We want our own bag palletizing robot arm. Feed, flour and cement plants keep asking for something at the end of the bagging line, where people now lift 25 to 50 kg sacks all shift. It comes complete with its gripper and whatever it stands on; the control cabinet is a separate job. Plan on 200 a year, at about $22,000 each to build.

It has to carry 120 kg at the tool flange, gripper included, 2,350 mm out from its turning centre, and do 450 sacks an hour with a quarter turn from line to pallet. Filled sacks are about 650 mm long, up to 360 wide and 85 to 135 thick. They must stay level on the way and go down either way round. They arrive on a roller table with 42 mm rollers at 70 mm pitch. Stacks are up to 1,400 mm above the floor and pallets can be on any side, so it needs the whole turn. If power or air fails, the sack stays in the gripper. Customers swap grippers, so keep the standard flange, ISO 9409-1-125-6-M10. The feet have to fit in an 850 mm square, and the whole thing must stay under a tonne, because it goes in by forklift. These places are dusty: IP54 for drives, joints and electrical boxes. There's 380 V three-phase, with 5 kW average to plan on, and air at 0.6 MPa.

You know our shop: steel fabrication, with cutting, welding and machining. We have no foundry. The mill faces plates up to 650 mm long; longer weldments can go on the boring mill.

# The design

**What the sack and the stack ask for**

A 50 kg sack leaves 70 kg for the gripper. The hard case is 120 kg at 2,350 mm, starting and stopping. The gripper must get under a sack on rollers, so anything that reaches below it has to fit the 28 mm between two rollers. At full reach it must also clear a 1,400 mm stack.

**Four driven axes, and rods that keep the sack level**

A gantry would put its legs outside the 850 mm square. A six-axis arm would do the job, but two of its drives would only hold the sack level, and the cost aim doesn't allow for them. I use four: waist, shoulder, elbow and tool.

Two parallelograms in series keep the wrist level. A rear rod runs from a fixed horn on the turntable to a triangle at the elbow, and an upper rod from there to the wrist. The tool axis is 210 mm ahead of the wrist pivot, so 120 kg gives 247 N m there, and the wrist's weight brings it to about 290. With the forearm 10° above level the upper rod has a lever of 310 × sin 27° = 141 mm and carries 2.1 kN. A 40 x 40 x 3 mm tube sees 5 MPa from that, and yields only at 355.

**Reach and height**

The lower arm is 1,050 mm between axes and the forearm 1,120. The shoulder is 190 mm ahead of the waist. With the forearm level, 2,350 mm needs the lower arm 52° forward. The linkage can stretch further, to 2,570, but that is outside the rating.

A 700 mm table of square tube puts the shoulder at 1,195 mm. At full reach, with the forearm 10° up, the underside of the forks is then 1,550 mm from the floor. Standing on the floor it would be 850, well short of the stack. A taller turntable would also do it, but would add weight that has to turn.

**No counterweight, and the elbow motor at the elbow**

Because the wrist only translates, the flange load acts on the shoulder at the wrist pivot, 1.95 m out: 120 × 9.81 × 1.95 = 2,300 N m. The links and the elbow's drive add an estimated 2,600. A counterweight that took half of this, 0.5 m behind the shoulder, would weigh 500 kg and break the one-tonne limit. A larger reducer is the better answer.

The elbow's motor and reducer weigh 66 kg. At the elbow they cost the shoulder 66 × 9.81 × 0.83 = 540 N m. At the base they would need another crank, rod and set of bearings.

**Torque needed and torque given**

- Shoulder: about 4,900 N m to hold with the forearm level, and 5,250 low over a pallet, where the elbow is further out. The 35 N m motor through 192.75:1 at 85% gives 5,730; the reducer limits this to 5,530, with 12,250 at peak.
- Elbow: 120 × 9.81 × 1.12 = 1,320 N m, about 2,150 with the links. 23 N m through 139:1 gives 2,720, and 8,150 at peak.
- Waist: this only accelerates. Inertia is about 1,100 kg m², of which 120 × 2.35² = 663 is load. The 6,370 N m peak reaches 125°/s in 0.4 s.
- Tool: this too only accelerates, with about 6 kg m² of sack and gripper. 2.39 N m through 81:1 gives 165 N m, which reaches 285°/s in 0.2 s.

All four reducers are cycloidal, with main bearings that carry the links directly. The waist's bearing is the tightest: an estimated 11 kN m of tilt against 12.7 allowed. Shoulder and elbow motors share one flange pattern. Every motor has a brake, so the arm can wait for a sack without holding current, which helps the 5 kW average.

**Welded plate instead of castings**

With no foundry and 200 a year, bought castings would mean patterns for every large piece. The turntable, arms and wrist are S355 plate and tube, laser- or plasma-cut, sawn and welded. Reducer seats and bores are machined afterwards, so welding distortion doesn't reach the bearings. The turntable plates are at most 640 mm long, to suit the mill.

The lower arm is a box of 200 x 120 mm with 10 mm sides and 8 mm edges. Its section modulus is about 280 cm³, so the shoulder's peak torque gives some 45 MPa. The forearm has 6 mm walls and sees about 50 MPa at its deep end under the elbow's peak. Foot and elbow tubes are 28 mm thick; the elbow tube takes the reducer's screws in its end.

**A whole turn, with cables through the middle**

A fixed stop would take its own width out of the turn. Here a dog under the waist reducer pushes a loose block along a track into a long buffer, 0.5° beyond ±180°. Ten lines rise through a 62 mm tube in the hollow reducer, and a free metre between two grips takes the twist. Six of them go on up the back of the lower arm, and four of these run along the forearm to the wrist.

The shoulder's stops are polyurethane pads. A full-speed hit is estimated at 1.45 kJ, taken in 12 mm with about 200 kN; the pad is then renewed. At 0.19 m from the axis that is 38 kN m, three times the tilt that the waist's bearing is allowed. This stays open: the pads need a longer stroke, and the reducer's maker must give its shock limit. A buffer also ends the elbow's folding.

**Getting under the sack**

A clamp that squeezes the sides would let a loose sack sag. Two jaws with eight 16 mm stainless tines each, at 70 mm pitch, pass between the rollers with 6 mm on either side. A rubber-faced pad holds the sack down with 750 N.

At rest, with the sack centred, the worst case is that sack and pad bear on the tine tips, 110 mm inside the jaw's shaft: (490 + 754) / 2 × 0.11 = 68 N m per jaw. A 50 mm cylinder pushes 1,180 N on an 80.6 mm lever, 95 N m. The difference covers a lift at nearly 1 g. The valves are bistable, so they stay where they are if power fails. That alone would hold the sack only while the trapped air lasts, and if a hose tore, 50 kg would fall. So each jaw cylinder has an end lock: once the jaw is fully shut, a spring pushes a pin into the piston, and only the air that opens the jaw draws it out. It bears 1,200 N, or 97 N m at the jaw. The controller lifts only when both jaws' switches report them shut. The frame is aluminium, and the gripper weighs an estimated 45 kg.

**Assembly and service**

The base goes on the table, followed by the waist reducer and gears, the turntable, the waist motor through the roof, the lower arm, the forearm, the triangle, the wrist and the rods. A shim on each rod pin is picked so that the rod goes on unbent. The gripper is built on the bench and hangs on four screws, reached through holes in its pad and deck. Every reducer has a grease nipple and a drain, and dimples mark each axis's zero.

**Against the brief**

- 2,350 mm reach: met. 120 kg: the elbow's holding torque is covered. The shoulder's is by only 5%, on estimated weights, so these and the cycle's mean torque have to be worked out before release. The waist's tilt margin is an estimate, so a load test decides.
- 450 sacks an hour: to be tested. Two quarter turns take about 2.2 s of the 8 s available; lifting, lowering and gripping have yet to be added up.
- Sacks: met, with 404 mm between the jaws and the pad 73 to 153 mm above the tines. The tips dip 28 mm as they open, so sacks are let go above the layer.
- Level sacks and either way round: met by the rods and ±360° at the tool. Whole turn: met.
- 1,400 mm stack: met, with 1,550 at full reach.
- Sack held on failure: met at rest. The motors' brakes hold 9,250 N m at the shoulder and 4,450 at the elbow, and without any air each jaw's end lock bears 97 N m, against the 68 of the worst case. In a full-speed swing the sack pulls outward with 560 N, and with no air on the pad only friction holds it endways: it needs end stops or a slower swing.
- Flange: met. It is 28 mm thick, with a recess of 18, so the screw heads in there leave 10 mm for a gripper's spigot, and the standard's takes 8. A recess of 12 would leave only 4, and a full spigot wouldn't seat. Feet: met, 730 mm square.
- Under a tonne: met. The budget is 810 kg, but the drawn pieces add up to about 905: table 130, base 120, turntable 320, arms and wrist 290, gripper 45. That leaves 95 for cables, grease and welds.
- IP54: to be tested on drives, pivots and junction box. The turntable housing has an open window, with only sheathed cables and the sealed waist motor behind it.
- 380 V and 0.6 MPa: met. 5 kW average: to be tested.
- $22,000: not costed; the bought parts need quotes first. Welded plate, four drives and the plain tube table serve it.

The weak spots are the waist bearing's margin, which a hard hit on the shoulder pads far exceeds, the shoulder's 5% of spare torque, and the elbow's upward travel. The last has no hard stop; a fail-safe switch cuts the drives 2° past the limit, 25° before the parallelogram lies flat. At 125°/s that is 0.2 s, so the brakes' stopping angle must be worked out. The tool's turn has no hard stop either, only the controller's limit; it needs a stop or a switch to spare the hoses.

design.py (build123d, millimetres) builds the pieces and their assembly, and ends with product, the parts list, where each made piece names the folder of its shop programs. Its other words: bodies: what moves as one, the first standing still; joins: how the copies of a body hold; joints: a tree, each at 0 in the pose drawn; stops: copies that meet at the end of a range; loops: pins that close a linkage; couples: gears, screws, belts and cables; followers: pushed along until they touch; cables: drawn only; order: each copy with the way it comes from, and how far; show: about six seconds of the product at work; stands: false if it is held, hung or bolted down; mounted: what a wall, door or bench holds; pushed: stays until it is moved on; carries: the load of its use; yearly: how many are made in a year; spec: the ratings, loads, sizes and flows of such a product; drives: what moves each axis; tools: tool points with their payload; unit: two parts of one bought reducer or screw. Part 1 of 4:

FILE: design.py
"""Four-axis bag palletizing robot, 120 kg at 2350 mm, on its table, with a fork gripper."""

from collections import namedtuple
from functools import cache
from math import acos, asin, atan2, cos, degrees, hypot, pi, radians, sin, sqrt, tan

from build123d import *


# ---- Axes. The arm lies in the XZ plane
TABLE_H = 700
SHOULDER_X, SHOULDER_H = 190, 495
ARM_L, ARM_LEAN = 1050, 8.1
FORE_L, FORE_DIP = 1120, 30.7
REAR_L, REAR_A = 435, 150  # the triangle's rear leg, and the horn
FRONT_L, FRONT_A = 310, 37  # the triangle's front leg, and the wrist lever
TOOL_X, TOOL_DROP = 210, 72
TABLE_TURN, GRIP_TURN = -33, -25
ARM_BACK, ARM_FORWARD = 35, 90  # the shoulder's limits, from upright
FORE_UP, FORE_DOWN, FORE_FREE = 10, 110, 32  # the forearm's limits from level, which it reaches with the shoulder so much further forward
STOP_SPARE = 0.5  # the buffers stand so many degrees beyond the controller's limits
MARK_D, MARK_DEPTH, MARK_EDGE = 4, 2, 10  # two dimples across each axis line up at its zero, within half a turn of the motor

# ---- Threads and standard parts
PITCH = {3: 0.5, 4: 0.7, 5: 0.8, 6: 1, 8: 1.25, 10: 1.5, 12: 1.75, 16: 2}
CLEAR = {3: 3.4, 4: 4.5, 5: 5.5, 6: 6.6, 8: 9, 10: 11, 12: 13.5, 16: 17.5, 20: 22}
HEAD = {3: 5.5, 4: 7, 5: 8.5, 6: 10, 8: 13, 10: 16, 12: 18, 16: 24}  # ISO 4762
SOCKET = {3: 2.5, 4: 3, 5: 4, 6: 5, 8: 6, 10: 8, 12: 10, 16: 14}
SUNK = 2.24  # ISO 10642 head, in diameters
LEAD = 1  # lead-in chamfer of seats
WELD_GAP = 0.2  # round a piece that is welded into a hole
SEAT_PRESS, PILOT_PLAY = 0.03, 0.06  # a bearing's outer ring in its seat, and a pilot in its H7 bore; pins and journals are h6
Bolts = namedtuple("Bolts", "n pcd m start", defaults=[0])
Bearing = namedtuple("Bearing", "bore od width")
Key = namedtuple("Key", "w h length sunk hub")  # DIN 6885 A: depth in the shaft and in the hub
ROD_BEARING, PIVOT_BEARING, GEAR_BEARING = Bearing(25, 47, 12), Bearing(40, 68, 19), Bearing(85, 110, 13)  # 6005-2RS, 32008, 61817
PIVOT_SEAL, TUBE_SEAL = Bearing(50, 68, 8), Bearing(70, 90, 10)  # DIN 3760
LOCKNUT, LOCKNUT_PITCH, THREAD_RELIEF = Bearing(40, 58, 9), 1.5, (3, 1.2)  # KM8
DOWEL_D, DOWEL_L = 10, 20
NIPPLE_M = 6  # DIN 71412 grease nipples and their drain plugs

# ---- Servo motors, each with brake and absolute encoder
Motor = namedtuple("Motor", "frame length flange spigot ring bolts tap shaft shaft_l key end_m")
WAIST_MOTOR = Motor(130, 270, 12, 110, 116, Bolts(4, 145, 8, 45), 17, 24, 55, Key(8, 7, 28, 4, 3.3), 8)
SHOULDER_MOTOR = Motor(150, 340, 14, 130, 136, Bolts(4, 165, 10, 45), 14, 28, 58, Key(8, 7, 45, 4, 3.3), 8)
ELBOW_MOTOR = SHOULDER_MOTOR._replace(length=300)
TOOL_MOTOR = Motor(80, 135, 8, 70, 74, Bolts(4, 90, 6, 45), 14, 19, 30, Key(6, 6, 18, 3.5, 2.8), 5)
ENCODER_FOOT, ENCODER_TAP, SHAFT_SHOULDER = 10, 9, 6
RING_CORD, GROOVE_W, GROOVE_H = 2, 3, 1.5  # O-rings, squeezed by a quarter

# ---- Two-stage cycloidal reducers, measured from the output face toward the motor
# Their output faces are open to the grease within `ring`, the bore of the O-ring in the mating flange. Grease goes in on the motor's side and out through that flange
Reducer = namedtuple("Reducer", "od body out flange seat case length case_bolts out_bolts out_depth sun crank hollow ratio ring")
WAIST = Reducer(390, 325, 280, 72, 102, 80, 100, Bolts(12, 360, 16, 15), Bolts(12, 190, 16), 26, 112, 96, 100, 37, 160)  # RV-260CA: allows 12.7 kN m of tilt; 120 kg at full reach, swung and lifted, gives 11
SHOULDER = Reducer(334, 290, 250, 23, 48, 108, 137, Bolts(24, 312, 12), Bolts(12, 190, 16), 28, 24, 65, 0, 192.75, 160)  # RV-500N
ELBOW = Reducer(295, 250, 190, 45, 70, 100, 131, Bolts(16, 273, 12), Bolts(8, 150, 16), 26, 24, 55, 0, 139, 122)  # RV-380N
TOOL = Reducer(145, 124, 100, 20, 40, 52, 65, Bolts(8, 135, 6, 22.5), Bolts(8, 56, 8), 15, 13, 25, 0, 81, 38)  # RV-20E
CASE_TAP, SPIGOT_H = 24, 4

# ---- Table
TABLE_W, TOP_T, TOP_HOLE = 640, 20, 230
TOP_SEAT_D, TOP_SEAT_H = 400, 2  # faced for the base
LEG_W, LEG_WALL, LEG_R, LEG_AT = 100, 5, 8, 265
RAIL_W, RAIL_WALL, RAIL_R = 60, 4, 6
FOOT_W, FOOT_T, ANCHOR_AT = 200, 15, 75  # eight M20 floor anchors
VENT = 4  # in closed weldments
TOP_Z = TABLE_H + TOP_SEAT_H - TOP_T
LEG_L, RAIL_L = TOP_Z - FOOT_T, 2 * LEG_AT - LEG_W
BASE_BOLTS = Bolts(8, 310, 16, 22.5)
BASE_DOWELS = BASE_BOLTS._replace(n=2, m=DOWEL_D, start=0)
SHEET_T, SHEET_R = 3, 3

# ---- Junction box, low between the table's far legs, which close its ends. X runs along it, Y up and Z outward
BOX_H, BOX_DEPTH, BOX_UP = 160, 80, 100
Window = namedtuple("Window", "x length height screws")  # screws along each long side
PLUG_WINDOW, BOARD_WINDOW, WINDOW_R = Window(-52, 200, 112, 3), Window(138, 108, 84, 2), 12
LID_LAP, GASKET_T, GASKET_SET = 14, 2, 1.7
Plug = namedtuple("Plug", "at turn cut holes contacts")  # contacts: place, columns, rows, pitch and diameter of each group
POWER_PLUG = Plug((-25, 0), 0, (108, 35), (130, 32), ((-37.5, 1, 2, 12, 6), (-22.5, 1, 2, 12, 6), (-7.5, 1, 2, 12, 6), (7.5, 1, 3, 8, 4), (22.5, 2, 3, 7, 2.5), (37.5, 4, 4, 3.5, 1.6)))  # heavy connector, size 24B
SIGNAL_PLUG = Plug((-125, 0), 90, (60, 35), (83, 32), ((0, 7, 6, 4.2, 1.6),))  # size 10B
UNION_M, UNION_AT = 16, (20, 40)  # air inlet
BOX_EARTH, PANEL_EARTH, TERMINAL_T, TOOTHED_T = (-110, -25), (-25, -42), 1, 0.7  # earth screws, on faces left bare
BOARD_L, BOARD_W, BOARD_T, BOARD_EDGE, STANDOFF_L, STANDOFF_THREAD = 90, 60, 1.6, 5, 10, 7
CELL_AT, CELL_SCREW = (0, 17), (23.25, 6)  # an AA holder on the board
HARNESS_R = 100  # the bend of the harness, from the box up into the waist's axis

# ---- Base and waist gears
DRUM_D, DRUM_WALL, DRUM_H, DRUM_UP = 406, 5, 127, 5
BASE_T, BASE_SEAT, BASE_DRAIN = 37, 33, (0, -62)  # faced from 40 mm plate
# The waist's stop: a dog under the reducer's flange drags a loose block along a track in the base, against one of two long buffers. So the waist keeps its whole turn
TRACK_D, TRACK_W, TRACK_H = 359, 27.3, 4  # the straight block runs in it with 0.4 of play
DRAG_T, DRAG_H, DRAG_HALF, STOP_BLOCK_H, WAIST_BUFFER_H = 25, 70, 8, 50, 46  # DRAG_HALF: degrees of the track
TUBE_BORE, TUBE_L, TUBE_PRESS = 62, 200, 0.08  # cable tube
MODULE, WHEEL_Z, PINION_Z, BACKLASH = 2.5, 90, 21, 0.1
WHEEL_W, WHEEL_BORE, WHEEL_BOLTS, WHEEL_SINK = 18, 92, Bolts(6, 112, 6), 7
PINION_W, PINION_L, PINION_HUB, PINION_SINK = 20, 56, 44, (32, 6.5)
WAVE_SPRING, GEAR_SLIDE = Bearing(101, 109, 2), 0.03  # the upper gear bearing slides in its seat, against this spring
GEAR_X = MODULE * (WHEEL_Z + PINION_Z) / 2

# ---- Turntable
PLATE_X0, PLATE_X1, PLATE_W, PLATE_R = -311, 329, 440, 20  # a little short, to suit the mill's travel
GEAR_PLATE_T, PLATE_T, PLATE_STEP = 30, 25, 3
GEAR_ROOM, PINION_ROOM, PINION_DEPTH, CASE_SINK = 260, 66, 23, 17
PLATE_SCREW_R, PLATE_SCREW_STEP, PLATE_SCREWS = 200, 15, 6  # on an arc beside each wall
PLATE_TAIL_HOLES = [(x, b * 45) for x in (-230, -275) for b in (-1, 1)]  # behind the motor, where the arm's moment lifts
PLATE_DOWELS, PLATE_DOWEL_L = [(-250, 160), (250, 160)], 40  # they guide the turntable before its seal and bearing enter
PLATE_NIPPLE = (45, 116)  # outside the far wall
SEAT_W, SEAT_T, SEAT_SPIGOT = 130, 16, 80  # under the waist motor
HOLDER_W, HOLDER_H, HOLDER_X = 84, 28, 60  # grips the cables above the cable tube
LANE_R, LANES = 20, {  # each line's bearing from the middle of the harness, and its diameter
    "air": (None, 10), "elbow encoder": (32, 7), "elbow power": (72, 11), "gripper": (113, 8), "tool power": (150, 8), "tool encoder": (185, 7),
    "shoulder encoder": (225, 7), "shoulder power": (270, 13), "waist encoder": (314, 7), "waist power": (352, 11),
}
WALL_T, NEAR_WALL_Y, FAR_WALL_Y = 20, -80, 90  # their far faces
WALL_X0, WALL_X1, WALL_TOP_X, WALL_H = -306, 324, -178, 410
WINDOW_X0, WINDOW_X1, WINDOW_H = -235, -25, 92
PORT_AT, PORT_L, PORT_W = (-35, 100), 110, 30  # the arm's cables leave the far wall here
LEDGE_L, LEDGE_W, LEDGE_T, LEDGE_DROP = 104, 40, 8, 18  # carries their clamp outside the wall
ROOF_T, ROOF_W, ROOF_X = 20, 200, -190
ROOF_NOTCHES = [(-68, 136), (-18, 40)]  # the waist motor and its sockets go straight down through them: front end and width
HATCH_X, HATCH_Y, HATCH_W, HATCH_SCREWS = -8, 8, 160, [(-165, 79), (-40, 79), (-40, -45)]
FRONT_T = 12
HORN_X0, HORN_X1, HORN_HEEL, HORN_TOE, HORN_STEP = -178, -4, 12, 38, 28
LABEL_AT, LABEL_L, LABEL_W, LABEL_T, LABEL_EDGE = (-83, 288), 176, 122, 1, 7
COVER_ROWS = (40, 215, 390)  # screws up the back cover
SHOULDER_WALL, SHOULDER_Y0, SHOULDER_Y1, SHOULDER_MOTOR_Y = 28, -120, 92, -65
BULKHEAD_T, NIPPLE_R = 25, 105
# The shoulder's stops lie between the far wall and the arm. A pad takes the loaded arm's 1.45 kJ in 12 mm with about 200 kN, and is then renewed
STOPS = [(180, 270, 70), (270, 180, 84)]  # forward and back: the way along the pad, the way that it faces, and its face's distance from the axis
POST_START, POST_L, POST_W, POST_T = 140, 150, 50, 25
POST_BEVEL = 10  # along both sides of the post's root as far as the pad reaches, welded and dressed flush, with 10 mm fillets beyond
BUFFER_START, BUFFER_L, BUFFER_W, BUFFER_T, BUFFER_SCREWS, BUFFER_SINK = 155, 75, 45, 30, 44, 20
GUSSET_START, GUSSET_L, GUSSET_TIP = 245, 100, 12
LUG_H, LUG_L, LUG_HEAD, LUG_TAIL_H, LUG_CLEAR = 70, 160, 75, 45, 3
LUG_BEVEL, LUG_BEVEL_H, LUG_BEVEL_A = 15, 17, 60  # along both sides of the lug's root, welded full and capped by a 12 mm fillet

# ---- Lower arm
ARM_W, ARM_DEPTH, ARM_SIDE_T, ARM_EDGE_T, HUB_PROUD = 200, 120, 10, 8, 5
ARM_BEVEL = 8  # outside, where a side meets the foot tube; the arm's foot is welded all round with a 10 mm throat
FOLD_R = 415  # the elbow's buffer meets the arm's front so far below the elbow, over a rib
ARM_RIBS, RIB_T, RIB_HOLE = (390, ARM_L - FOLD_R), 6, 60
FOOT_WALL, FOOT_FLANGE_T, FOOT_COVER_BOLTS = 28, 25, Bolts(6, 322, 5)
ELBOW_WALL, ELBOW_MOTOR_Y = 28, 265
ARM_CLAMPS = (230, 540, 850)
LOOP_OUT = 120  # the shoulder's cable loop bows out so far on the far side
CLAMP_WAYS, CLAMP_PITCH, CLAMP_H, CLAMP_SCREWS = (7, 8, 8, 10, 11, 7), 12.5, 18, 86  # each way has its cable's diameter

# ---- Forearm
FORE_DEPTH, FORE_T, HEAD_D, HEAD_WALL, TIP_R, FORE_TAPER, NECK_R = 130, 6, 236, 16, 75, 0.4, 120
FORE_FLANGE_T, FORE_SEAT = 25, 3
FORE_RIB, FORE_CLAMPS = 620, (300, 580, 860)
BOSS_D, BOSS_L = 100, 144
STUB_BOLTS, STUB_FLANGE, STUB_T, STUB_PILOT, STUB_SHOULDER, STUB_END = Bolts(6, 88, 8), 110, 15, 60, 43, 133
STUB_BORE, STUB_BORE_L = 12, 120  # drains the elbow's grease
FOLD_W, FOLD_WALL, FOLD_CORNER, FOLD_L = 60, 6, 9, 310  # the tube that carries the elbow's buffer
FOLD_BUFFER_D, FOLD_BUFFER_L, FOLD_STUD = 100, 50, 20
GUARD_R, GUARD_A, GUARD_GAP, GUARD_M, GUARD_L = 64, 36, 2, 12, 45  # a switch in the far cheek, below level, sees a vane while the forearm is within its limits
VANE_W, VANE_OVER = 16, 2  # it reaches so many degrees beyond them

# ---- Triangle, rods and wrist
LINK_T, LINK_Y = 20, -75  # horn, triangle and wrist cheek lie in one plane
BAR_W, NOSE_R, TRI_HUB_R, TRI_HOLE = 36, 38, 56, 72
HUB_D, HUB_L, HUB_SINK = 108, 88, 3
HUB_CAP_D, CAP_T, HUB_CAP_BOLTS = 104, 4, Bolts(4, 88, 5, 45)
ROD_W, ROD_WALL, ROD_R = 40, 3, 4
EYE_D, EYE_W, EYE_GAP, EYE_CAP_BOLTS = 76, 44, 5, Bolts(3, 62, 4, 60)
PIN_HEAD_D, PIN_HEAD_T, SPACER_D, SPACER_L, WASHER_T = 50, 5, 31, 8, 6
SHIM = Bearing(25, 35, 1)  # DIN 988, picked from 0.1 to 2 so that the rod goes on its pins unbent
CHEEK_R, CHEEK_KNEE = 52, 128
CHEEK_CLAMP, SLEEVE_PROUD = 75, 1
SHAFT_HEAD_D, SHAFT_HEAD_T = 72, 6
BLOCK_L, BLOCK_W, BLOCK_T, BLOCK_ROOM, BLOCK_ROOM_H, BLOCK_TAP = 149, 150, 60, 100, 28, 14
BLOCK_SINK, BLOCK_NIPPLE = 3, (-BLOCK_L / 2, 0, 22)
SHELF_L, SHELF_W, SHELF_H, SHELF_DROP, SHELF_SCREWS = 100, 90, 64, 48, (50, 46)  # the screws' spacing and height
VALVE_SCREWS = (40, 80)
FLANGE_D, FLANGE_T, FLANGE_SEAT, FLANGE_PILOT, FLANGE_SINK = 160, 28, 2, 80, 18  # ISO 9409-1-125-6-M10; the screw heads leave 10 mm of the recess for a gripper's spigot
FLANGE_BOLTS = Bolts(6, 125, 10, 30)

# ---- Gripper
MOUNT_D, MOUNT_T, MOUNT_PILOT_H = 200, 12, 3
RISER_L, RISER_W, RISER_H, RISER_Y, RISER_SCREW, ACCESS_D = 60, 20, 16, 82, 18, 16  # a key reaches their screws through pad and deck
SPINE_W, SPINE_T, SPINE_SCREW, SPINE_FLARE = 120, 12, 40, 100
BUNDLE_D, BUNDLE_X, P_CLIP_T, P_CLIP_SCREW = 20, 122, 2, 145  # the clip that takes the hoses' pull
BEAM_W, BEAM_H, BEAM_L, BEAM_X = 40, 80, 460, 182  # slot 8 profile
SLOT_W, SLOT_LIP, SLOT_ROOM, SLOT_DEPTH, BEAM_BORE = 8.2, 4.3, 20, 12.3, 6.8
DECK_T, DECK_NOTCH, LEVER_SLOT = 12, 160, (26, 114, 216)  # the slot's width, and from where to where it runs
JAW_Y, JAW_SHAFT_D, JAW_SHAFT_L = 160, 20, 330
PILLOW_X, PILLOW_H, PILLOW_L, PILLOW_FOOT, PILLOW_SCREWS = 118, 33.3, 127, 14, 95  # UCP204
JAW_KEY = Key(6, 6, 20, 3.5, 2.8)
JAW_T, JAW_HUB_R, JAW_ARM_X, JAW_LEG, JAW_KNEE = 15, 22, 150, 22, 38
JAW_BAR, JAW_BAR_L, JAW_BAR_DROPS = 16, 520, (76, 151)
TINES, TINE_PITCH, TINE_D, TINE_OUT, TINE_TOP, TINE_DROP, TINE_L, TINE_R = 8, 70, 16, 50, 66, 191, 160, 28
Clevis = namedtuple("Clevis", "pin gap width nose groove clip clip_t")  # with the groove of its pin, and that DIN 6799 clip's diameter and thickness
ROD_CLEVIS, REAR_CLEVIS = Clevis(16, 16, 32, 16, 12, 23, 1.3), Clevis(12, 32, 60, 13, 9, 18.5, 1.1)  # ISO 8140 M16 x 1.5, and ISO 15552 MP2 for bore 50
LEVER_L = 90
RAM_X, RAM_BORE, RAM_STROKE, RAM_SHUT, RAM_W = 78, 50, 80, 320, 65  # ISO 15552 cylinder; RAM_SHUT from pin to pin
ANCHOR_W, ANCHOR_T, ANCHOR_SCREWS = 36, 30, 20
PRESS_BODY, PRESS_STROKE, PRESS_OUT, PRESS_PLATE = (54, 120, 134), 80, 50, 12  # guided cylinder
PRESS_SCREWS, PAD_SCREWS = (32, 48), (28, 90)
PAD_L, PAD_W, PAD_H = 300, 210, 20
PAD_RUBBER_W, PAD_RUBBER_T = 140, 4


def polar(r, angle):
    return Vector(r * cos(radians(angle)), r * sin(radians(angle)))


# ---- What follows from the sizes. Points of the linkage are (x, z)
ARM_A = 90 - ARM_LEAN
J2 = Vector(SHOULDER_X, TABLE_H + SHOULDER_H)
J3 = J2 + polar(ARM_L, ARM_A)
WRIST = J3 + polar(FORE_L, -FORE_DIP)
REAR, FRONT = polar(REAR_L, REAR_A), polar(FRONT_L, FRONT_A)
WAIST_Z = TABLE_H + BASE_SEAT
GEAR_PLATE_Z = WAIST_Z + WAIST.seat
PLATE_Z = GEAR_PLATE_Z + GEAR_PLATE_T
WALL_Z = PLATE_Z + PLATE_T
WHEEL_AT = PLATE_Z - WHEEL_W - 2
ROOF_Z = WALL_Z + WALL_H
WALL_J2 = J2 - Vector(0, WALL_Z)
WALL_GAP = FAR_WALL_Y - WALL_T - NEAR_WALL_Y
WALL_MID = (FAR_WALL_Y + NEAR_WALL_Y - WALL_T) / 2
SLOPE_L, SLOPE_A = hypot(WALL_TOP_X - WALL_X0, WALL_H), degrees(atan2(WALL_H, WALL_TOP_X - WALL_X0))
HORN_PIN = J2 + REAR - Vector(0, ROOF_Z + ROOF_T)
SHOULDER_L = SHOULDER_Y1 - SHOULDER_Y0
ARM_Y = SHOULDER_Y1 + SHOULDER.seat
HUB_DEPTH, ARM_INSIDE = ARM_DEPTH + 2 * HUB_PROUD, ARM_DEPTH - 2 * ARM_SIDE_T
ARM_MID = ARM_Y + HUB_DEPTH / 2
ELBOW_Y = ARM_Y - ELBOW.seat
FORE_INSIDE = FORE_DEPTH - 2 * FORE_T
STUB_Y = ELBOW_Y + FORE_SEAT - FORE_FLANGE_T
ROOF_Y = FAR_WALL_Y - ROOF_W / 2
PLATE_HOLES = [(p.X, b * p.Y) for b in (-1, 1) for p in (polar(PLATE_SCREW_R, 90 + PLATE_SCREW_STEP * (k - (PLATE_SCREWS - 1) / 2)) for k in range(PLATE_SCREWS))] + PLATE_TAIL_HOLES
DOG_AT, DRAG_R = (-WAIST.case_bolts.pcd / 2, 0), TRACK_D / 2 - 1
DRAG_L = 2 * DRAG_R * tan(radians(DRAG_HALF))
DRAG_TRAVEL = DRAG_HALF + degrees(asin(HEAD[WAIST.case_bolts.m] / WAIST.case_bolts.pcd)) + STOP_SPARE
LUG_FACES = STOPS[0][0] - (90 - ARM_FORWARD - STOP_SPARE), STOPS[1][0] - (90 + ARM_BACK + STOP_SPARE)  # from the arm's axis
LUG_TURN, LUG_HALF = sum(LUG_FACES) / 2, (LUG_FACES[0] - LUG_FACES[1]) / 2
SHOULDER_RANGE = [-ARM_BACK - ARM_LEAN, ARM_FORWARD - ARM_LEAN]
ELBOW_RANGE = [-FORE_UP - FORE_DIP - FORE_FREE, FORE_DOWN - FORE_DIP - FORE_FREE]
FOLD_A = 180 - ARM_A - FORE_DIP - ELBOW_RANGE[1] - STOP_SPARE  # between the two arms, at the buffer
FOLD_AT = polar(FOLD_R, -FOLD_A) + polar(ARM_W / 2 + FOLD_BUFFER_L + FOLD_W / 2, 90 - FOLD_A)
FOLD_HOLE = (0, -FOLD_W / 2, FOLD_L - FORE_INSIDE / 2 - ARM_MID)
LABEL_HOLES = [(a * (LABEL_L / 2 - LABEL_EDGE), b * (LABEL_W / 2 - LABEL_EDGE)) for a in (-1, 1) for b in (-1, 1)]
BOARD_HOLES = [(a * (BOARD_L / 2 - BOARD_EDGE), b * (BOARD_W / 2 - BOARD_EDGE)) for a in (-1, 1) for b in (-1, 1)]
COVER_HOLES = [(x, b * (WALL_GAP + WALL_T) / 2) for x in COVER_ROWS for b in (-1, 1)]
STANDOFFS = [(BOARD_WINDOW.x + x, y) for x, y in BOARD_HOLES]
BULKHEAD_NIPPLE = polar(NIPPLE_R, 210)
RISER_HOLES = [(a * RISER_SCREW, b * RISER_Y) for a in (-1, 1) for b in (-1, 1)]
SPINE_HOLES = [(a * BEAM_X, b * SPINE_SCREW) for a in (-1, 1) for b in (-1, 1)]
DECK_HOLES = [(a * BEAM_X, y) for a in (-1, 1) for y in (-BEAM_L / 2 + 40, 0, BEAM_L / 2 - 40)]
PILLOW_HOLES = [(a * PILLOW_X, b * JAW_Y + c * PILLOW_SCREWS / 2) for a in (-1, 1) for b in (-1, 1) for c in (-1, 1)]
FRAME_L = 2 * BEAM_X + BEAM_W
SPINE_Z = -MOUNT_T - RISER_H - SPINE_T
DECK_Z = SPINE_Z - BEAM_H - DECK_T
JAW_SWING = 2 * degrees(asin(RAM_STROKE / 2 / LEVER_L))
LEVER_PIN = polar(LEVER_L, 90 - JAW_SWING / 2)
ANCHOR_PIN = LEVER_PIN - Vector(RAM_SHUT + RAM_STROKE, 0)
ANCHOR_H = ANCHOR_PIN.Y - PILLOW_H - DECK_T
ANCHOR_HOLES = [(a * RAM_X, a * (-ANCHOR_PIN.X - JAW_Y + b * ANCHOR_SCREWS / 2)) for a in (-1, 1) for b in (-1, 1)]
JAW_FACE = TINE_OUT + TINE_D / 2 + JAW_BAR
JAW_KEYS = (-JAW_ARM_X, JAW_ARM_X)
PAD_Z = SPINE_Z - PRESS_BODY[2] - 2 - PRESS_OUT - PRESS_PLATE
PIN_L = LINK_T + SHIM.width + 2 * SPACER_L + 2 * ROD_BEARING.width
EYE_SEAT = SPACER_L - EYE_GAP + ROD_BEARING.width
PIVOT_SEAT = PIVOT_SEAL.width + PIVOT_BEARING.width
COLLAR_L = (BLOCK_W - BOSS_L) / 2 + PIVOT_SEAL.width
WRIST_W = BLOCK_W + 2 * LINK_T
WRIST_END = WRIST_W + LOCKNUT.width + 4
SLEEVE_L = COLLAR_L + LINK_T + SLEEVE_PROUD

UP, DOWN = (Align.CENTER, Align.CENTER, Align.MIN), (Align.CENTER, Align.CENTER, Align.MAX)
FLIP = Rot(180, 0, 0)
CUT = Mode.SUBTRACT


# ---- Features that many pieces share
def circle_of(bolts):
    """The centres of a ring of screws."""
    return [(p.X, p.Y) for p in (polar(bolts.pcd / 2, bolts.start + 360 * k / bolts.n) for k in range(bolts.n))]


def grid(size):
    """The four corners of a rectangle about the origin."""
    return [(a * size[0] / 2, b * size[1] / 2) for a in (-1, 1) for b in (-1, 1)]


def on_top(points, z):
    return [Pos(x, y, z) for x, y in points]


def under(points, z=0):
    return [Pos(x, y, z) * FLIP for x, y in points]


def facing(point, normal):
    return Plane(origin=point, z_dir=normal).location


def holes(points, d):
    with Locations(*points):
        Hole(d / 2)


def sink(places, d, depth, lead=0):
    """A flat-bottomed bore, with its lead-in."""
    with Locations(*places):
        Cylinder(d / 2, depth, align=DOWN, mode=CUT)
        if lead:
            Cone(d / 2 - lead, d / 2 + lead, 2 * lead, align=DOWN, mode=CUT)


def tapped(places, m, depth):
    """A blind thread; its core hole runs on for three pitches."""
    sink(places, m, depth)
    sink(places, round(m - PITCH[m] + 0.04, 1), depth + 3 * PITCH[m])


def dowel_holes(places, depth):
    """Reamed blind holes; the drilled hole runs on a little."""
    sink(places, DOWEL_D, depth, 0.5)
    sink(places, DOWEL_D - 0.3, depth + 1)


def zero_mark(point, normal):
    sink([facing(point, normal)], MARK_D, MARK_DEPTH)


def countersunk(places, m):
    with Locations(*places):
        CounterSinkHole(CLEAR[m] / 2, SUNK * m / 2, counter_sink_angle=90)


def broken(profile):
    """A profile's corners; a third number chamfers that corner."""
    points = []
    for k, (r, z, *chamfer) in enumerate(profile):
        if not chamfer:
            points.append((r, z))
            continue
        for other in (profile[k - 1], profile[(k + 1) % len(profile)]):
            share = chamfer[0] / hypot(other[0] - r, other[1] - z)
            points.append((r + (other[0] - r) * share, z + (other[1] - z) * share))
    return points


def half_section(profile):
    """The sketch that a round piece is revolved from: (radius, height) corners."""
    with BuildSketch(Plane.XZ) as section:
        Polygon(*broken(profile), align=None)
    return section.sketch


def ring_profile(bore, od, length, chamfer=0.5, z=0):
    return [(bore / 2, z, chamfer), (od / 2, z, chamfer), (od / 2, z + length, chamfer), (bore / 2, z + length, chamfer)]


def tangent(point, centre, r, hand):
    """Where a line from the point touches the circle, on its left (1) or right (-1)."""
    way = Vector(point) - Vector(centre)
    return Vector(centre) + polar(r, degrees(atan2(way.Y, way.X) - hand * acos(r / way.length)))


def box_section(w, wall, r):
    with BuildSketch() as section:
        RectangleRounded(w, w, r)
        RectangleRounded(w - 2 * wall, w - 2 * wall, r - wall, mode=CUT)
    return section.sketch


def keyway(shaft, key, length, z=0):
    """A hub's keyway, toward +X."""
    with Locations((0, 0, z)):
        Box(shaft / 2 + key.hub, key.w, length, align=(Align.MIN, Align.CENTER, Align.MIN), mode=CUT)


def key_seat(shaft, key, z):
    """The sketch of a key's seat on the +X side of a shaft."""
    with BuildSketch(Plane((shaft / 2 - key.sunk, 0, z), x_dir=(0, 0, 1), z_dir=(1, 0, 0))) as seat:
        SlotOverall(key.length, key.w)
    return seat.sketch


def gear_outline(teeth):
    """Involute teeth at 20 degrees, the first on +X."""
    pitch = MODULE * teeth / 2
    base, tip, root = pitch * cos(radians(20)), pitch + MODULE, pitch - 1.25 * MODULE
    involute = lambda r: tan(acos(base / max(r, base))) - acos(base / max(r, base))
    half = lambda r: degrees((pi * MODULE / 2 - BACKLASH) / 2 / pitch + involute(pitch) - involute(r))
    low, step = max(base, root), 360 / teeth
    flank = (low, (low + tip) / 2, tip)
    with BuildSketch() as outline:
        with BuildLine():
            for a in (k * step for k in range(teeth)):
                for hand in (-1, 1):
                    ThreePointArc(*[polar(r, a + hand * half(r)) for r in flank])
                    if low > root:
                        Line(polar(root, a + hand * half(low)), polar(low, a + hand * half(low)))
                RadiusArc(polar(tip, a - half(tip)), polar(tip, a + half(tip)), -tip)
                RadiusArc(polar(root, a + half(low)), polar(root, a + step - half(low)), -root)
        make_face()
    return outline.sketch


def ring_groove(bore, z):
    """An O-ring's groove in a face."""
    with BuildSketch(Plane.XY.offset(z)) as groove:
        Circle((bore + RING_CORD + GROOVE_W) / 2)
        Circle((bore + RING_CORD - GROOVE_W) / 2, mode=CUT)
    extrude(groove.sketch, -GROOVE_H, mode=CUT)


def motor_face(motor, z):
    """Spigot bore, O-ring groove and threads for a servo's flange. The threads are blind, so that no grease passes the ring."""
    sink([Pos(0, 0, z)], motor.spigot, z, LEAD / 2)
    ring_groove(motor.ring, z)
    tapped(on_top(circle_of(motor.bolts), z), motor.bolts.m, motor.tap)


def channel(points, width, thickness=SHEET_T):
    """The section of a bent sheet, in XZ, from the corners of its middle line."""
    with BuildSketch(Plane.XZ.offset(-width / 2)) as section:
        with BuildLine():
            FilletPolyline(*points, radius=SHEET_R + thickness / 2)
        trace(line_width=thickness)
    return section.sketch


# ---- Table
def make_table_top():
    with BuildPart() as top:
        with BuildSketch():
            RectangleRounded(TABLE_W, TABLE_W, LEG_R)
            Circle(TOP_HOLE / 2, mode=CUT)
        extrude(amount=TOP_T)
        sink([Pos(0, 0, TOP_T)], TOP_SEAT_D, TOP_SEAT_H)
        holes(circle_of(BASE_BOLTS), CLEAR[BASE_BOLTS.m])
        dowel_holes(on_top(circle_of(BASE_DOWELS), TOP_T - TOP_SEAT_H), DOWEL_L / 2)
    return top.part


def make_table_leg():
    with BuildPart() as leg:
        extrude(box_section(LEG_W, LEG_WALL, LEG_R), LEG_L)
    return leg.part


def make_table_rail():
    with BuildPart() as rail:
        extrude(box_section(RAIL_W, RAIL_WALL, RAIL_R), RAIL_L / 2, both=True)
        sink([facing((RAIL_W / 2, 0, 0), (1, 0, 0))], VENT, 2 * RAIL_WALL)
    return rail.part


def make_table_foot():
    with BuildPart() as foot:
        with BuildSketch():
            RectangleRounded(FOOT_W, FOOT_W, 15)
        extrude(amount=FOOT_T)
        holes([(ANCHOR_AT, -ANCHOR_AT), (-ANCHOR_AT, ANCHOR_AT)], CLEAR[20])
        holes([(0, 0)], FOOT_T)  # drains the leg
    return foot.part


# ---- Junction box
def lid_holes(window):
    length, height = window.length + LID_LAP, window.height + LID_LAP
    return [(window.x + length * (k / (window.screws - 1) - 0.5), b * height / 2) for k in range(window.screws) for b in (-1, 1)]


def lid_outline(window):
    with BuildSketch() as outline:
        with Locations((window.x, 0)):
            RectangleRounded(window.length + 2 * LID_LAP, window.height + 2 * LID_LAP, LID_LAP / 2)
        with Locations(*lid_holes(window)):
            Circle(CLEAR[5] / 2, mode=CUT)
    return outline.sketch


def window_outline(window):
    with BuildSketch() as outline:
        with Locations((window.x, 0)):
            RectangleRounded(window.length, window.height, WINDOW_R)
    return outline.sketch


LID_HOLES = lid_holes(PLUG_WINDOW) + lid_holes(BOARD_WINDOW)
BOX_LINE = [(a * (BOX_H - SHEET_T) / 2, z) for a in (-1, 1) for z in (BOX_DEPTH - SHEET_T, SHEET_T / 2)[::-a]]
BOX_FRONT = Plane((0, 0, 0), x_dir=(0, 1, 0), z_dir=(0, 0, -1))


def make_junction_box():
    """A folded channel; its back is welded on."""
    with BuildPart() as box:
        extrude(channel(BOX_LINE, RAIL_L), RAIL_L, dir=(0, -1, 0))
        for window in (PLUG_WINDOW, BOARD_WINDOW):
            extrude(BOX_FRONT * window_outline(window), -SHEET_T, mode=CUT)
        sink([BOX_FRONT.location * Pos(p) for p in LID_HOLES], 5, SHEET_T)
    return box.part


def make_box_back():
    with BuildPart() as back:
        Box(RAIL_L, BOX_H, SHEET_T, align=UP)
        Hole(TUBE_BORE / 2)
        holes(STANDOFFS, 3)
        holes([BOX_EARTH], CLEAR[6])
    return back.part


def make_connector_bracket():
    with BuildPart() as bracket:
        extrude(lid_outline(PLUG_WINDOW), SHEET_T)
        with BuildSketch():
            for plug in (POWER_PLUG, SIGNAL_PLUG):
                with Locations(Location(plug.at, plug.turn)):
                    RectangleRounded(*plug.cut, 2)
                    with GridLocations(*plug.holes, 2, 2):
                        Circle(CLEAR[4] / 2)
        extrude(amount=SHEET_T, mode=CUT)
        holes([PANEL_EARTH], CLEAR[6])
        holes([UNION_AT], UNION_M + 0.5)
    return bracket.part


def make_box_lid():
    with BuildPart() as lid:
        extrude(lid_outline(BOARD_WINDOW), SHEET_T)
    return lid.part


def make_bracket_gasket():
    with BuildPart() as gasket:
        extrude(lid_outline(PLUG_WINDOW), GASKET_T)
        extrude(window_outline(PLUG_WINDOW), GASKET_T, mode=CUT)
    return gasket.part


def make_lid_gasket():
    with BuildPart() as gasket:
        extrude(lid_outline(BOARD_WINDOW), GASKET_T)
        extrude(window_outline(BOARD_WINDOW), GASKET_T, mode=CUT)
    return gasket.part


def make_encoder_board():
    """Joins the four encoders to the signal plug, and feeds their turn counters from a lithium cell."""
    with BuildPart() as board:
        Box(BOARD_L, BOARD_W, BOARD_T, align=UP)
        holes(BOARD_HOLES, 3.2)
        holes([(CELL_AT[0] + a * CELL_SCREW[0], CELL_AT[1] - a * CELL_SCREW[1]) for a in (-1, 1)], 2.6)
    return board.part


# ---- Base and waist gears
def make_base_plate():
    with BuildPart() as plate:
        Cylinder(DRUM_D / 2 - DRUM_WALL - WELD_GAP, BASE_T, align=UP)
        sink([Pos(0, 0, BASE_T)], WAIST.out, BASE_T - BASE_SEAT, LEAD)
        sink([Pos(0, 0, BASE_SEAT)], TUBE_SEAL.bore, BASE_SEAT, LEAD)
        ring_groove(WAIST.ring, BASE_SEAT)
        with BuildSketch(Plane.XY.offset(BASE_T)):
            Circle((TRACK_D + TRACK_W) / 2)
            Circle((TRACK_D - TRACK_W) / 2, mode=CUT)
        extrude(amount=-TRACK_H, mode=CUT)
        holes(circle_of(WAIST.out_bolts), CLEAR[WAIST.out_bolts.m])
        holes(circle_of(BASE_BOLTS), BASE_BOLTS.m)
        holes([BASE_DRAIN], NIPPLE_M)
        dowel_holes(under(circle_of(BASE_DOWELS)), DOWEL_L / 2 + 0.5)
    return plate.part


DRUM_MARK = (0, DRUM_D / 2, DRUM_H - MARK_EDGE)


def make_base_drum():
    with BuildPart() as drum:
        Cylinder(DRUM_D / 2, DRUM_H, align=UP)
        Hole(DRUM_D / 2 - DRUM_WALL)
        zero_mark(DRUM_MARK, (0, 1, 0))
    return drum.part


def make_drag_block():
    with BuildPart() as block:
        extrude(flat_bar(-DRAG_L / 2, DRAG_L / 2, DRAG_T, DRAG_H, -DRAG_HALF, DRAG_HALF), DRAG_H)
    return block.part


def make_stop_block():
    """Both of the waist's buffers bear on it, and the dog passes over it."""
    with BuildPart() as block:
        extrude(flat_bar(-DRAG_L / 2, DRAG_L / 2, DRAG_T, STOP_BLOCK_H, -DRAG_HALF, DRAG_HALF), STOP_BLOCK_H)
    return block.part


TUBE_R = TUBE_SEAL.bore / 2
CABLE_TUBE = [(TUBE_BORE / 2, 0, 1), (TUBE_R + TUBE_PRESS / 2, 0, 1), (TUBE_R + TUBE_PRESS / 2, BASE_SEAT), (TUBE_R, BASE_SEAT + 1), (TUBE_R, TUBE_L, 1.5), (TUBE_BORE / 2, TUBE_L, 1.5)]


def make_cable_tube():
    with BuildPart() as tube:
        revolve(half_section(CABLE_TUBE), Axis.Z)
    return tube.part


def make_waist_wheel():
    with BuildPart() as wheel:
        extrude(gear_outline(WHEEL_Z), WHEEL_W)
        sink([FLIP], WHEEL_BORE, WHEEL_W, LEAD)
        holes(circle_of(WHEEL_BOLTS), CLEAR[WHEEL_BOLTS.m])
        sink(on_top(circle_of(WHEEL_BOLTS), WHEEL_W), HEAD[WHEEL_BOLTS.m] + 1, WHEEL_SINK)
    return wheel.part


def make_waist_pinion():
    """A washer and a screw in the shaft's end hold it against the shaft's shoulder."""
    with BuildPart() as pinion:
        extrude(gear_outline(PINION_Z), PINION_W)
        revolve(half_section([(0, PINION_W), (PINION_HUB / 2, PINION_W), (PINION_HUB / 2, PINION_L, 1), (0, PINION_L)]), Axis.Z)
        sink([Pos(0, 0, PINION_L)], WAIST_MOTOR.shaft, PINION_L, LEAD)
        sink([FLIP], *PINION_SINK)
        keyway(WAIST_MOTOR.shaft, WAIST_MOTOR.key, PINION_L)
    return pinion.part


# ---- Turntable
def plate_outline(inset):
    with BuildSketch() as outline:
        with Locations(((PLATE_X0 + PLATE_X1) / 2, 0)):
            RectangleRounded(PLATE_X1 - PLATE_X0 - 2 * inset, PLATE_W - 2 * inset, PLATE_R - inset)
    return outline.sketch


PLATE_MARK = (0, PLATE_W / 2 - PLATE_STEP, MARK_EDGE)


def make_gear_plate():
    """Sits on the waist reducer's case, and holds the gears' grease. Both sides are faced."""
    # The film of flange sealant between it and the turntable plate is left out
    with BuildPart() as plate:
        extrude(plate_outline(PLATE_STEP), GEAR_PLATE_T)
        holes([(0, 0)], GEAR_ROOM)
        sink([FLIP], WAIST.body, SPIGOT_H, LEAD)
        sink([Pos(-GEAR_X, 0, GEAR_PLATE_T)], PINION_ROOM, PINION_DEPTH)
        holes(circle_of(WAIST.case_bolts), CLEAR[WAIST.case_bolts.m])
        sink(on_top(circle_of(WAIST.case_bolts), GEAR_PLATE_T), HEAD[WAIST.case_bolts.m] + 2, CASE_SINK)
        holes(PLATE_HOLES, 12)
        dowel_holes(on_top(PLATE_DOWELS, GEAR_PLATE_T), PLATE_DOWEL_L - PLATE_T)
        zero_mark(PLATE_MARK, (0, 1, 0))
    return plate.part


GEAR_SEAT = (GEAR_BEARING.od + GEAR_SLIDE, GEAR_BEARING.width + WAVE_SPRING.width)
WAIST_MOTOR_HOLES = [(x - GEAR_X, y) for x, y in circle_of(WAIST_MOTOR.bolts)]


def make_turntable_plate():
    """Its top is faced before welding, and its underside afterwards."""
    with BuildPart() as plate:
        extrude(plate_outline(0), PLATE_T)
        sink([FLIP], *GEAR_SEAT, LEAD)
        sink(under([(0, 0)], GEAR_SEAT[1]), TUBE_SEAL.od, PLATE_T, LEAD)
        holes([(-GEAR_X, 0)], SEAT_SPIGOT)
        holes(WAIST_MOTOR_HOLES, WAIST_MOTOR.bolts.m)
        holes(PLATE_HOLES, CLEAR[12])
        sink(under(PLATE_DOWELS), DOWEL_D, PLATE_T, 0.5)
        holes([PLATE_NIPPLE], NIPPLE_M)
    return plate.part


def make_motor_seat():
    """Centres the waist motor in the turntable plate's bore. The motor's screws pass through it, and it has an O-ring on each side."""
    with BuildPart() as seat:
        with BuildSketch():
            RectangleRounded(SEAT_W, SEAT_W, 10)
        extrude(amount=SEAT_T)
        revolve(half_section([(0, -SPIGOT_H), ((SEAT_SPIGOT - PILOT_PLAY) / 2, -SPIGOT_H, LEAD), ((SEAT_SPIGOT - PILOT_PLAY) / 2, 0), (0, 0)]), Axis.Z)
        holes([(0, 0)], PINION_ROOM)
        sink([Pos(0, 0, SEAT_T)], WAIST_MOTOR.spigot, SPIGOT_H + 1, LEAD / 2)
        for z in (GROOVE_H, SEAT_T):
            ring_groove(WAIST_MOTOR.ring, z)
        holes(circle_of(WAIST_MOTOR.bolts), CLEAR[WAIST_MOTOR.bolts.m])
    return seat.part


HOLDER_LINE = [(-HOLDER_W / 2, SHEET_T / 2), (HOLDER_X, SHEET_T / 2), (HOLDER_X, HOLDER_H)]


def make_cable_holder():
    with BuildPart() as holder:
        extrude(channel(HOLDER_LINE, HOLDER_W), HOLDER_W, dir=(0, -1, 0))
        holes([(0, 0)], TUBE_BORE)
    return holder.part


def wall_outline():
    with BuildSketch() as outline:
        Polygon((WALL_X0, 0), (WALL_X1, 0), (WALL_X1, WALL_J2.Y), (WALL_J2.X, WALL_H), (WALL_TOP_X, WALL_H), align=None)
        with Locations(WALL_J2):
            Circle(SHOULDER.od / 2, mode=CUT)
    return outline.sketch


SLOPE_OUT = polar(1, SLOPE_A + 90)
SLOPE_HOLES = [Vector(WALL_X0, 0, WALL_T / 2) + polar(x, SLOPE_A) for x in COVER_ROWS]
LABEL_SCREWS = [(LABEL_AT[0] + x, LABEL_AT[1] + y) for x, y in LABEL_HOLES]
COVER_TAP, LABEL_TAP = 12, 7


def make_near_wall():
    with BuildPart() as wall:
        extrude(wall_outline(), WALL_T)
        with BuildSketch():
            with Locations(((WINDOW_X0 + WINDOW_X1) / 2, 0)):
                RectangleRounded(WINDOW_X1 - WINDOW_X0, 2 * WINDOW_H, 6)
        extrude(amount=WALL_T, mode=CUT)
        tapped([facing(p, SLOPE_OUT) for p in SLOPE_HOLES], 6, COVER_TAP)
        tapped(on_top(LABEL_SCREWS, WALL_T), 3, LABEL_TAP)
    return wall.part


def make_far_wall():
    with BuildPart() as wall:
        extrude(wall_outline(), WALL_T)
        with BuildSketch():
            with Locations(PORT_AT):
                SlotOverall(PORT_L, PORT_W)
        extrude(amount=WALL_T, mode=CUT)
        tapped([facing(p, SLOPE_OUT) for p in SLOPE_HOLES], 6, COVER_TAP)
    return wall.part


CLAMP_HOLES = [(0, b * CLAMP_SCREWS / 2) for b in (-1, 1)]


def make_clamp_ledge():
    with BuildPart() as ledge:
        Box(LEDGE_W, LEDGE_L, LEDGE_T, align=DOWN)
        holes(CLAMP_HOLES, 5)
    return ledge.part


def landing(r, offset):
    """Where a flat bar, so far off a tube's axis, meets the tube, and the mitre that lays its end on it."""
    return sqrt(r * r - offset * offset), degrees(asin(offset / r))


ROOF_END, ROOF_MITRE = landing(SHOULDER.od / 2, ROOF_Z + ROOF_T / 2 - J2.Y)
ROOF_L = J2.X - ROOF_END - ROOF_X
FRONT_END, FRONT_MITRE = landing(SHOULDER.od / 2, WALL_X1 - FRONT_T / 2 - J2.X)
FRONT_PLATE_L = WALL_J2.Y - FRONT_END


def flat_bar(x0, x1, thickness, width, mitre0, mitre1):
    """The side of a flat bar along X, its thickness along Y, with mitred ends."""
    h, t0, t1 = thickness / 2, tan(radians(mitre0)), tan(radians(mitre1))
    with BuildSketch(Plane.XY.offset(-width / 2)) as side:
        Polygon((x0 - h * t0, -h), (x1 - h * t1, -h), (x1 + h * t1, h), (x0 + h * t0, h), align=None)
    return side.sketch


ROOF_TOP = Plane((-ROOF_X, ROOF_T / 2, ROOF_Y), x_dir=(1, 0, 0), z_dir=(0, 1, 0))  # about the waist's axis


def make_roof():
    with BuildPart() as roof:
        extrude(flat_bar(0, ROOF_L, ROOF_T, ROOF_W, 0, ROOF_MITRE), ROOF_W)
        with BuildSketch(ROOF_TOP):
            for front, width in ROOF_NOTCHES:
                with Locations((front, 0)):
                    RectangleRounded(ROOF_L, width, WINDOW_R, align=(Align.MAX, Align.CENTER))
        extrude(amount=-ROOF_T, mode=CUT)
        sink([ROOF_TOP.location * Pos(p) for p in HATCH_SCREWS], 6, ROOF_T)
    return roof.part


HATCH_LINE = [(ROOF_X - SHEET_R - SHEET_T / 2, ROOF_T + SHEET_T), (ROOF_X - SHEET_R - SHEET_T / 2, SHEET_T / 2), (HATCH_X, SHEET_T / 2)]
HATCH_HOLES = [(x, HATCH_Y - y) for x, y in HATCH_SCREWS]


def make_roof_hatch():
    with BuildPart() as hatch:
        extrude(channel(HATCH_LINE, HATCH_W), HATCH_W, dir=(0, -1, 0))
        holes(HATCH_HOLES, CLEAR[6])
    return hatch.part


def make_front_plate():
    with BuildPart() as plate:
        extrude(flat_bar(0, FRONT_PLATE_L, FRONT_T, WALL_GAP, 0, -FRONT_MITRE), WALL_GAP)
    return plate.part


def pin_hole(points):
    """The reamed hole of a rod pin."""
    sink([Pos(p.X, p.Y, LINK_T) for p in points], ROD_BEARING.bore, LINK_T, 0.5)


def make_horn():
    heel, toe = (HORN_X0, HORN_HEEL), (HORN_X1 - HORN_STEP, HORN_TOE)
    with BuildPart() as horn:
        with BuildSketch():
            Polygon((HORN_X0, 0), (HORN_X1, 0), (HORN_X1, HORN_TOE), toe, tangent(toe, HORN_PIN, NOSE_R, -1), tangent(heel, HORN_PIN, NOSE_R, 1), heel, align=None)
            with Locations(HORN_PIN):
                Circle(NOSE_R)
        extrude(amount=LINK_T)
        pin_hole([HORN_PIN])
    return horn.part


def tube_mark(reducer, length):
    return (reducer.od / 2, 0, length - MARK_EDGE)


def reducer_tube(reducer, wall, length):
    """A thick tube whose upper end takes a reducer's case."""
    Cylinder(reducer.od / 2, length, align=UP)
    Hole(reducer.od / 2 - wall)
    sink([Pos(0, 0, length)], reducer.body, reducer.case - reducer.seat + 1, LEAD)
    tapped(on_top(circle_of(reducer.case_bolts), length), reducer.case_bolts.m, CASE_TAP)
    zero_mark(tube_mark(reducer, length), (1, 0, 0))


MOUTH = 3


def make_shoulder_tube():
    with BuildPart() as tube:
        reducer_tube(SHOULDER, SHOULDER_WALL, SHOULDER_L)
        sink([FLIP], SHOULDER.od - 2 * SHOULDER_WALL, MOUTH, MOUTH)
    return tube.part


def bulkhead(d, motor):
    """The wall in a reducer tube that carries the motor."""
    Cylinder(d / 2 - WELD_GAP, BULKHEAD_T, align=UP)
    motor_face(motor, BULKHEAD_T)
    holes([BULKHEAD_NIPPLE], NIPPLE_M)


def make_shoulder_bulkhead():
    with BuildPart() as disc:
        bulkhead(SHOULDER.od - 2 * SHOULDER_WALL, SHOULDER_MOTOR)
    return disc.part


def make_back_cover():
    with BuildPart() as cover:
        with BuildSketch():
            with Locations((SLOPE_L / 2, 0)):
                RectangleRounded(SLOPE_L - 4, WALL_GAP + 2 * WALL_T, 5)
        extrude(amount=SHEET_T)
        holes(COVER_HOLES, CLEAR[6])
    return cover.part


def make_data_plate():
    with BuildPart() as plate:
        with BuildSketch():
            RectangleRounded(LABEL_L, LABEL_W, 4)
        extrude(amount=LABEL_T)
        holes(LABEL_HOLES, CLEAR[3])
    return plate.part


BUFFER_X = BUFFER_START + BUFFER_L / 2 - POST_START
BUFFER_HOLES = [(BUFFER_X + a * BUFFER_SCREWS / 2, 0) for a in (-1, 1)]
POST_BEVEL_L = BUFFER_X + BUFFER_L / 2


def make_stop_post():
    """Stands on the far wall on its bevelled edge, -Y. The forward stop's pad lies on z = 0; the back stop's post is turned over."""
    with BuildPart() as post:
        Box(POST_L, POST_W, POST_T, align=(Align.MIN, Align.CENTER, Align.MAX))
        with BuildSketch(Plane.YZ):
            with Locations((-POST_W / 2, 0), (-POST_W / 2, -POST_T)):
                RegularPolygon(POST_BEVEL, 4)
        extrude(amount=POST_BEVEL_L, mode=CUT)
        with Locations(Pos(POST_BEVEL_L, -POST_W / 2) * FLIP, Pos(POST_BEVEL_L, -POST_W / 2, -POST_T)):
            Cone(POST_BEVEL, 0, POST_BEVEL, align=UP, mode=CUT)
        holes(BUFFER_HOLES, 6)
    return post.part


def make_stop_gusset():
    with BuildPart() as gusset:
        with BuildSketch():
            Polygon((0, 0), (POST_W, 0), (POST_W, GUSSET_TIP), (GUSSET_TIP, GUSSET_L), (0, GUSSET_L), align=None)
        extrude(amount=POST_T)
    return gusset.part

# ---- Lower arm
def make_arm_side():
    with BuildPart() as side:
        with BuildSketch():
            Rectangle(ARM_L, ARM_W, align=(Align.MIN, Align.CENTER))
            Circle(SHOULDER.od / 2, mode=CUT)
            with Locations((ARM_L, 0)):
                Circle(ELBOW.od / 2, mode=CUT)
        extrude(amount=ARM_SIDE_T)
        chamfer(side.edges().filter_by(GeomType.CIRCLE).group_by(Axis.Z)[-1].sort_by(Axis.X)[0], ARM_BEVEL)
    return side.part


EDGE_AT = (ARM_W - ARM_EDGE_T) / 2
EDGE_X0, EDGE_MITRE0 = landing(SHOULDER.od / 2, EDGE_AT)
EDGE_END, EDGE_MITRE1 = landing(ELBOW.od / 2, EDGE_AT)
EDGE_X1 = ARM_L - EDGE_END
ARM_CLAMP_HOLES = [(x, ARM_EDGE_T / 2, b * CLAMP_SCREWS / 2) for x in ARM_CLAMPS for b in (-1, 1)]


def make_arm_front():
    with BuildPart() as bar:
        extrude(flat_bar(EDGE_X0, EDGE_X1, ARM_EDGE_T, ARM_INSIDE, -EDGE_MITRE0, EDGE_MITRE1), ARM_INSIDE)
    return bar.part


def make_arm_back():
    with BuildPart() as bar:
        extrude(flat_bar(EDGE_X0, EDGE_X1, ARM_EDGE_T, ARM_INSIDE, -EDGE_MITRE0, EDGE_MITRE1), ARM_INSIDE)
        sink([facing(p, (0, 1, 0)) for p in ARM_CLAMP_HOLES], 5, ARM_EDGE_T)
    return bar.part


def rib_outline(length, width):
    with BuildSketch() as outline:
        Rectangle(length, width)
        chamfer(outline.vertices(), 8)
        Circle(RIB_HOLE / 2, mode=CUT)
    return outline.sketch


def make_arm_rib():
    with BuildPart() as rib:
        extrude(rib_outline(ARM_W - 2 * ARM_EDGE_T, ARM_INSIDE), RIB_T)
    return rib.part


FOOT_COVER_TAP, FOOT_MARK = 10, (0, SHOULDER.od / 2, MARK_EDGE)


def make_foot_tube():
    with BuildPart() as tube:
        Cylinder(SHOULDER.od / 2, HUB_DEPTH, align=UP)
        Hole(SHOULDER.od / 2 - FOOT_WALL)
        tapped(on_top(circle_of(FOOT_COVER_BOLTS), HUB_DEPTH), FOOT_COVER_BOLTS.m, FOOT_COVER_TAP)
        zero_mark(FOOT_MARK, (0, 1, 0))
    return tube.part


def make_foot_flange():
    with BuildPart() as flange:
        Cylinder(SHOULDER.od / 2 - FOOT_WALL - WELD_GAP, FOOT_FLANGE_T, align=UP)
        Hole(NIPPLE_M / 2)
        sink([Pos(0, 0, FOOT_FLANGE_T)], SHOULDER.out, SPIGOT_H, LEAD)
        ring_groove(SHOULDER.ring, FOOT_FLANGE_T - SPIGOT_H)
        holes(circle_of(SHOULDER.out_bolts), CLEAR[SHOULDER.out_bolts.m])
    return flange.part


def make_foot_cover():
    with BuildPart() as cover:
        Cylinder(SHOULDER.od / 2, SHEET_T, align=UP)
        holes(circle_of(FOOT_COVER_BOLTS), CLEAR[FOOT_COVER_BOLTS.m])
    return cover.part


def make_elbow_tube():
    with BuildPart() as tube:
        reducer_tube(ELBOW, ELBOW_WALL, HUB_DEPTH)
    return tube.part


def make_elbow_bulkhead():
    with BuildPart() as disc:
        bulkhead(ELBOW.od - 2 * ELBOW_WALL, ELBOW_MOTOR)
    return disc.part


LUG_MID, LUG_OVERHANG = SHOULDER.od / 2 + LUG_H / 2, ARM_Y - FAR_WALL_Y - LUG_CLEAR
LUG_ENDS = [hand * (offset - LUG_MID * sin(radians(LUG_HALF))) / cos(radians(LUG_HALF)) for hand, (*_, offset) in zip((-1, 1), STOPS)]
LUG_STEP, LUG_GROOVE_R = LUG_OVERHANG - LUG_L / 2, LUG_BEVEL_H / tan(radians(LUG_BEVEL_A))
LUG_GROOVES = [end + hand * (LUG_H / 2 * tan(radians(LUG_HALF)) - LUG_BEVEL + LUG_GROOVE_R) for hand, end in zip((-1, 1), LUG_ENDS)]


def make_stop_lug():
    """A wedge whose flanks land flat on the two pads; -Y points at the shoulder's axis. Its head overhangs the reducer, and its low tail is bevelled and welded along the foot tube."""
    with BuildPart() as lug:
        extrude(flat_bar(*LUG_ENDS, LUG_H, LUG_L, LUG_HALF, -LUG_HALF), LUG_L)
        with Locations((0, LUG_CLEAR - LUG_H / 2, LUG_STEP)):
            Box(LUG_L, LUG_H, LUG_L, align=(Align.CENTER, Align.MAX, Align.MAX), mode=CUT)
        with Locations((0, LUG_TAIL_H - LUG_H / 2, LUG_HEAD - LUG_L / 2)):
            Box(LUG_L, LUG_H, LUG_L, align=(Align.CENTER, Align.MIN, Align.MIN), mode=CUT)
        with BuildSketch(Plane.XY.offset(LUG_STEP)):
            with Locations(*[(x, -LUG_H / 2) for x in LUG_GROOVES]):
                Polygon((-LUG_GROOVE_R, 0), (LUG_GROOVE_R, 0), (0, LUG_BEVEL_H), align=None)
        extrude(amount=LUG_L, mode=CUT)
        with Locations(*[facing((x, -LUG_H / 2, LUG_STEP), (0, 1, 0)) for x in LUG_GROOVES]):
            Cone(LUG_GROOVE_R, 0, LUG_BEVEL_H, align=UP, mode=CUT)
    return lug.part


# ---- Forearm. Its edge runs from the head, through a hollow neck, along a slight taper to the round tip
FORE_OUT = polar(1, 90 - FORE_TAPER)
FORE_HALF = TIP_R + FORE_L * sin(radians(FORE_TAPER))
NECK_RUN = sqrt((HEAD_D / 2 + NECK_R) ** 2 - (FORE_HALF + NECK_R) ** 2)
NECK = FORE_OUT * (FORE_HALF + NECK_R) + polar(NECK_RUN, -FORE_TAPER)
FLARE = degrees(atan2(NECK_RUN, FORE_HALF + NECK_R) - acos((NECK.length**2 + (NECK_R + FORE_T) ** 2 - HEAD_D**2 / 4) / (2 * NECK.length * (NECK_R + FORE_T))))
RIM_RUN = FORE_L * cos(radians(FORE_TAPER)) - NECK_RUN


def mirrored(point):
    return Vector(point.X, -point.Y)


def fore_edge(start, inset):
    """The forearm's edge, so far inside its outline, from a point of one neck round the tip to the other neck."""
    neck, tip = NECK - FORE_OUT * (NECK_R + inset), Vector(FORE_L, 0) + FORE_OUT * (TIP_R - inset)
    RadiusArc(start, neck, -NECK_R - inset)
    Line(neck, tip)
    ThreePointArc(tip, (FORE_L + TIP_R - inset, 0), mirrored(tip))
    Line(mirrored(tip), mirrored(neck))
    RadiusArc(mirrored(neck), mirrored(start), -NECK_R - inset)


def fore_top(x):
    """The point of the forearm's upper edge at x."""
    return Vector(x, (FORE_HALF - x * FORE_OUT.X) / FORE_OUT.Y)


def fore_outline():
    start = NECK.normalized() * HEAD_D / 2
    with BuildSketch() as outline:
        with BuildLine():
            fore_edge(start, 0)
            ThreePointArc(mirrored(start), (-HEAD_D / 2, 0), start)
        make_face()
        Circle(HEAD_D / 2 - HEAD_WALL, mode=CUT)
        with Locations((FORE_L, 0)):
            Circle(BOSS_D / 2 + WELD_GAP, mode=CUT)
    return outline.sketch


def make_forearm_side():
    with BuildPart() as side:
        extrude(fore_outline(), FORE_T, dir=(0, 0, 1))
    return side.part


FORE_CLAMP_HOLES = [(x, b * CLAMP_SCREWS / 2) for x in FORE_CLAMPS for b in (-1, 1)]


def make_forearm_far_side():
    with BuildPart() as side:
        extrude(fore_outline(), FORE_T, dir=(0, 0, 1))
        holes(FORE_CLAMP_HOLES, 5)
        with BuildSketch():
            with Locations(FOLD_AT):
                RectangleRounded(FOLD_W + 2 * WELD_GAP, FOLD_W + 2 * WELD_GAP, FOLD_CORNER, rotation=-FOLD_A)
        extrude(amount=FORE_T, mode=CUT)
    return side.part


def make_fold_stop():
    """Welded to both sides of the forearm, it reaches across to the lower arm's plane."""
    with BuildPart() as tube:
        extrude(box_section(FOLD_W, FOLD_WALL, FOLD_CORNER), FOLD_L)
        sink([facing(FOLD_HOLE, (0, -1, 0))], CLEAR[12], FOLD_WALL)
    return tube.part


def make_guard_vane():
    with BuildPart() as vane:
        revolve(half_section([(GUARD_R + a * VANE_W / 2, z) for a in (-1, 1) for z in (0, FORE_T)[::a]]), Axis.Z, FORE_UP + FORE_DOWN + 2 * VANE_OVER)
    return vane.part


def make_forearm_rim():
    outer, inner = (NECK + polar(NECK_R + inset, 270 - FORE_TAPER - FLARE) for inset in (0, FORE_T))
    with BuildPart() as rim:
        with BuildSketch():
            with BuildLine():
                fore_edge(outer, 0)
                fore_edge(inner, FORE_T)
                Line(outer, inner)
                Line(mirrored(outer), mirrored(inner))
            make_face()
        extrude(amount=FORE_INSIDE, dir=(0, 0, 1))
    return rim.part
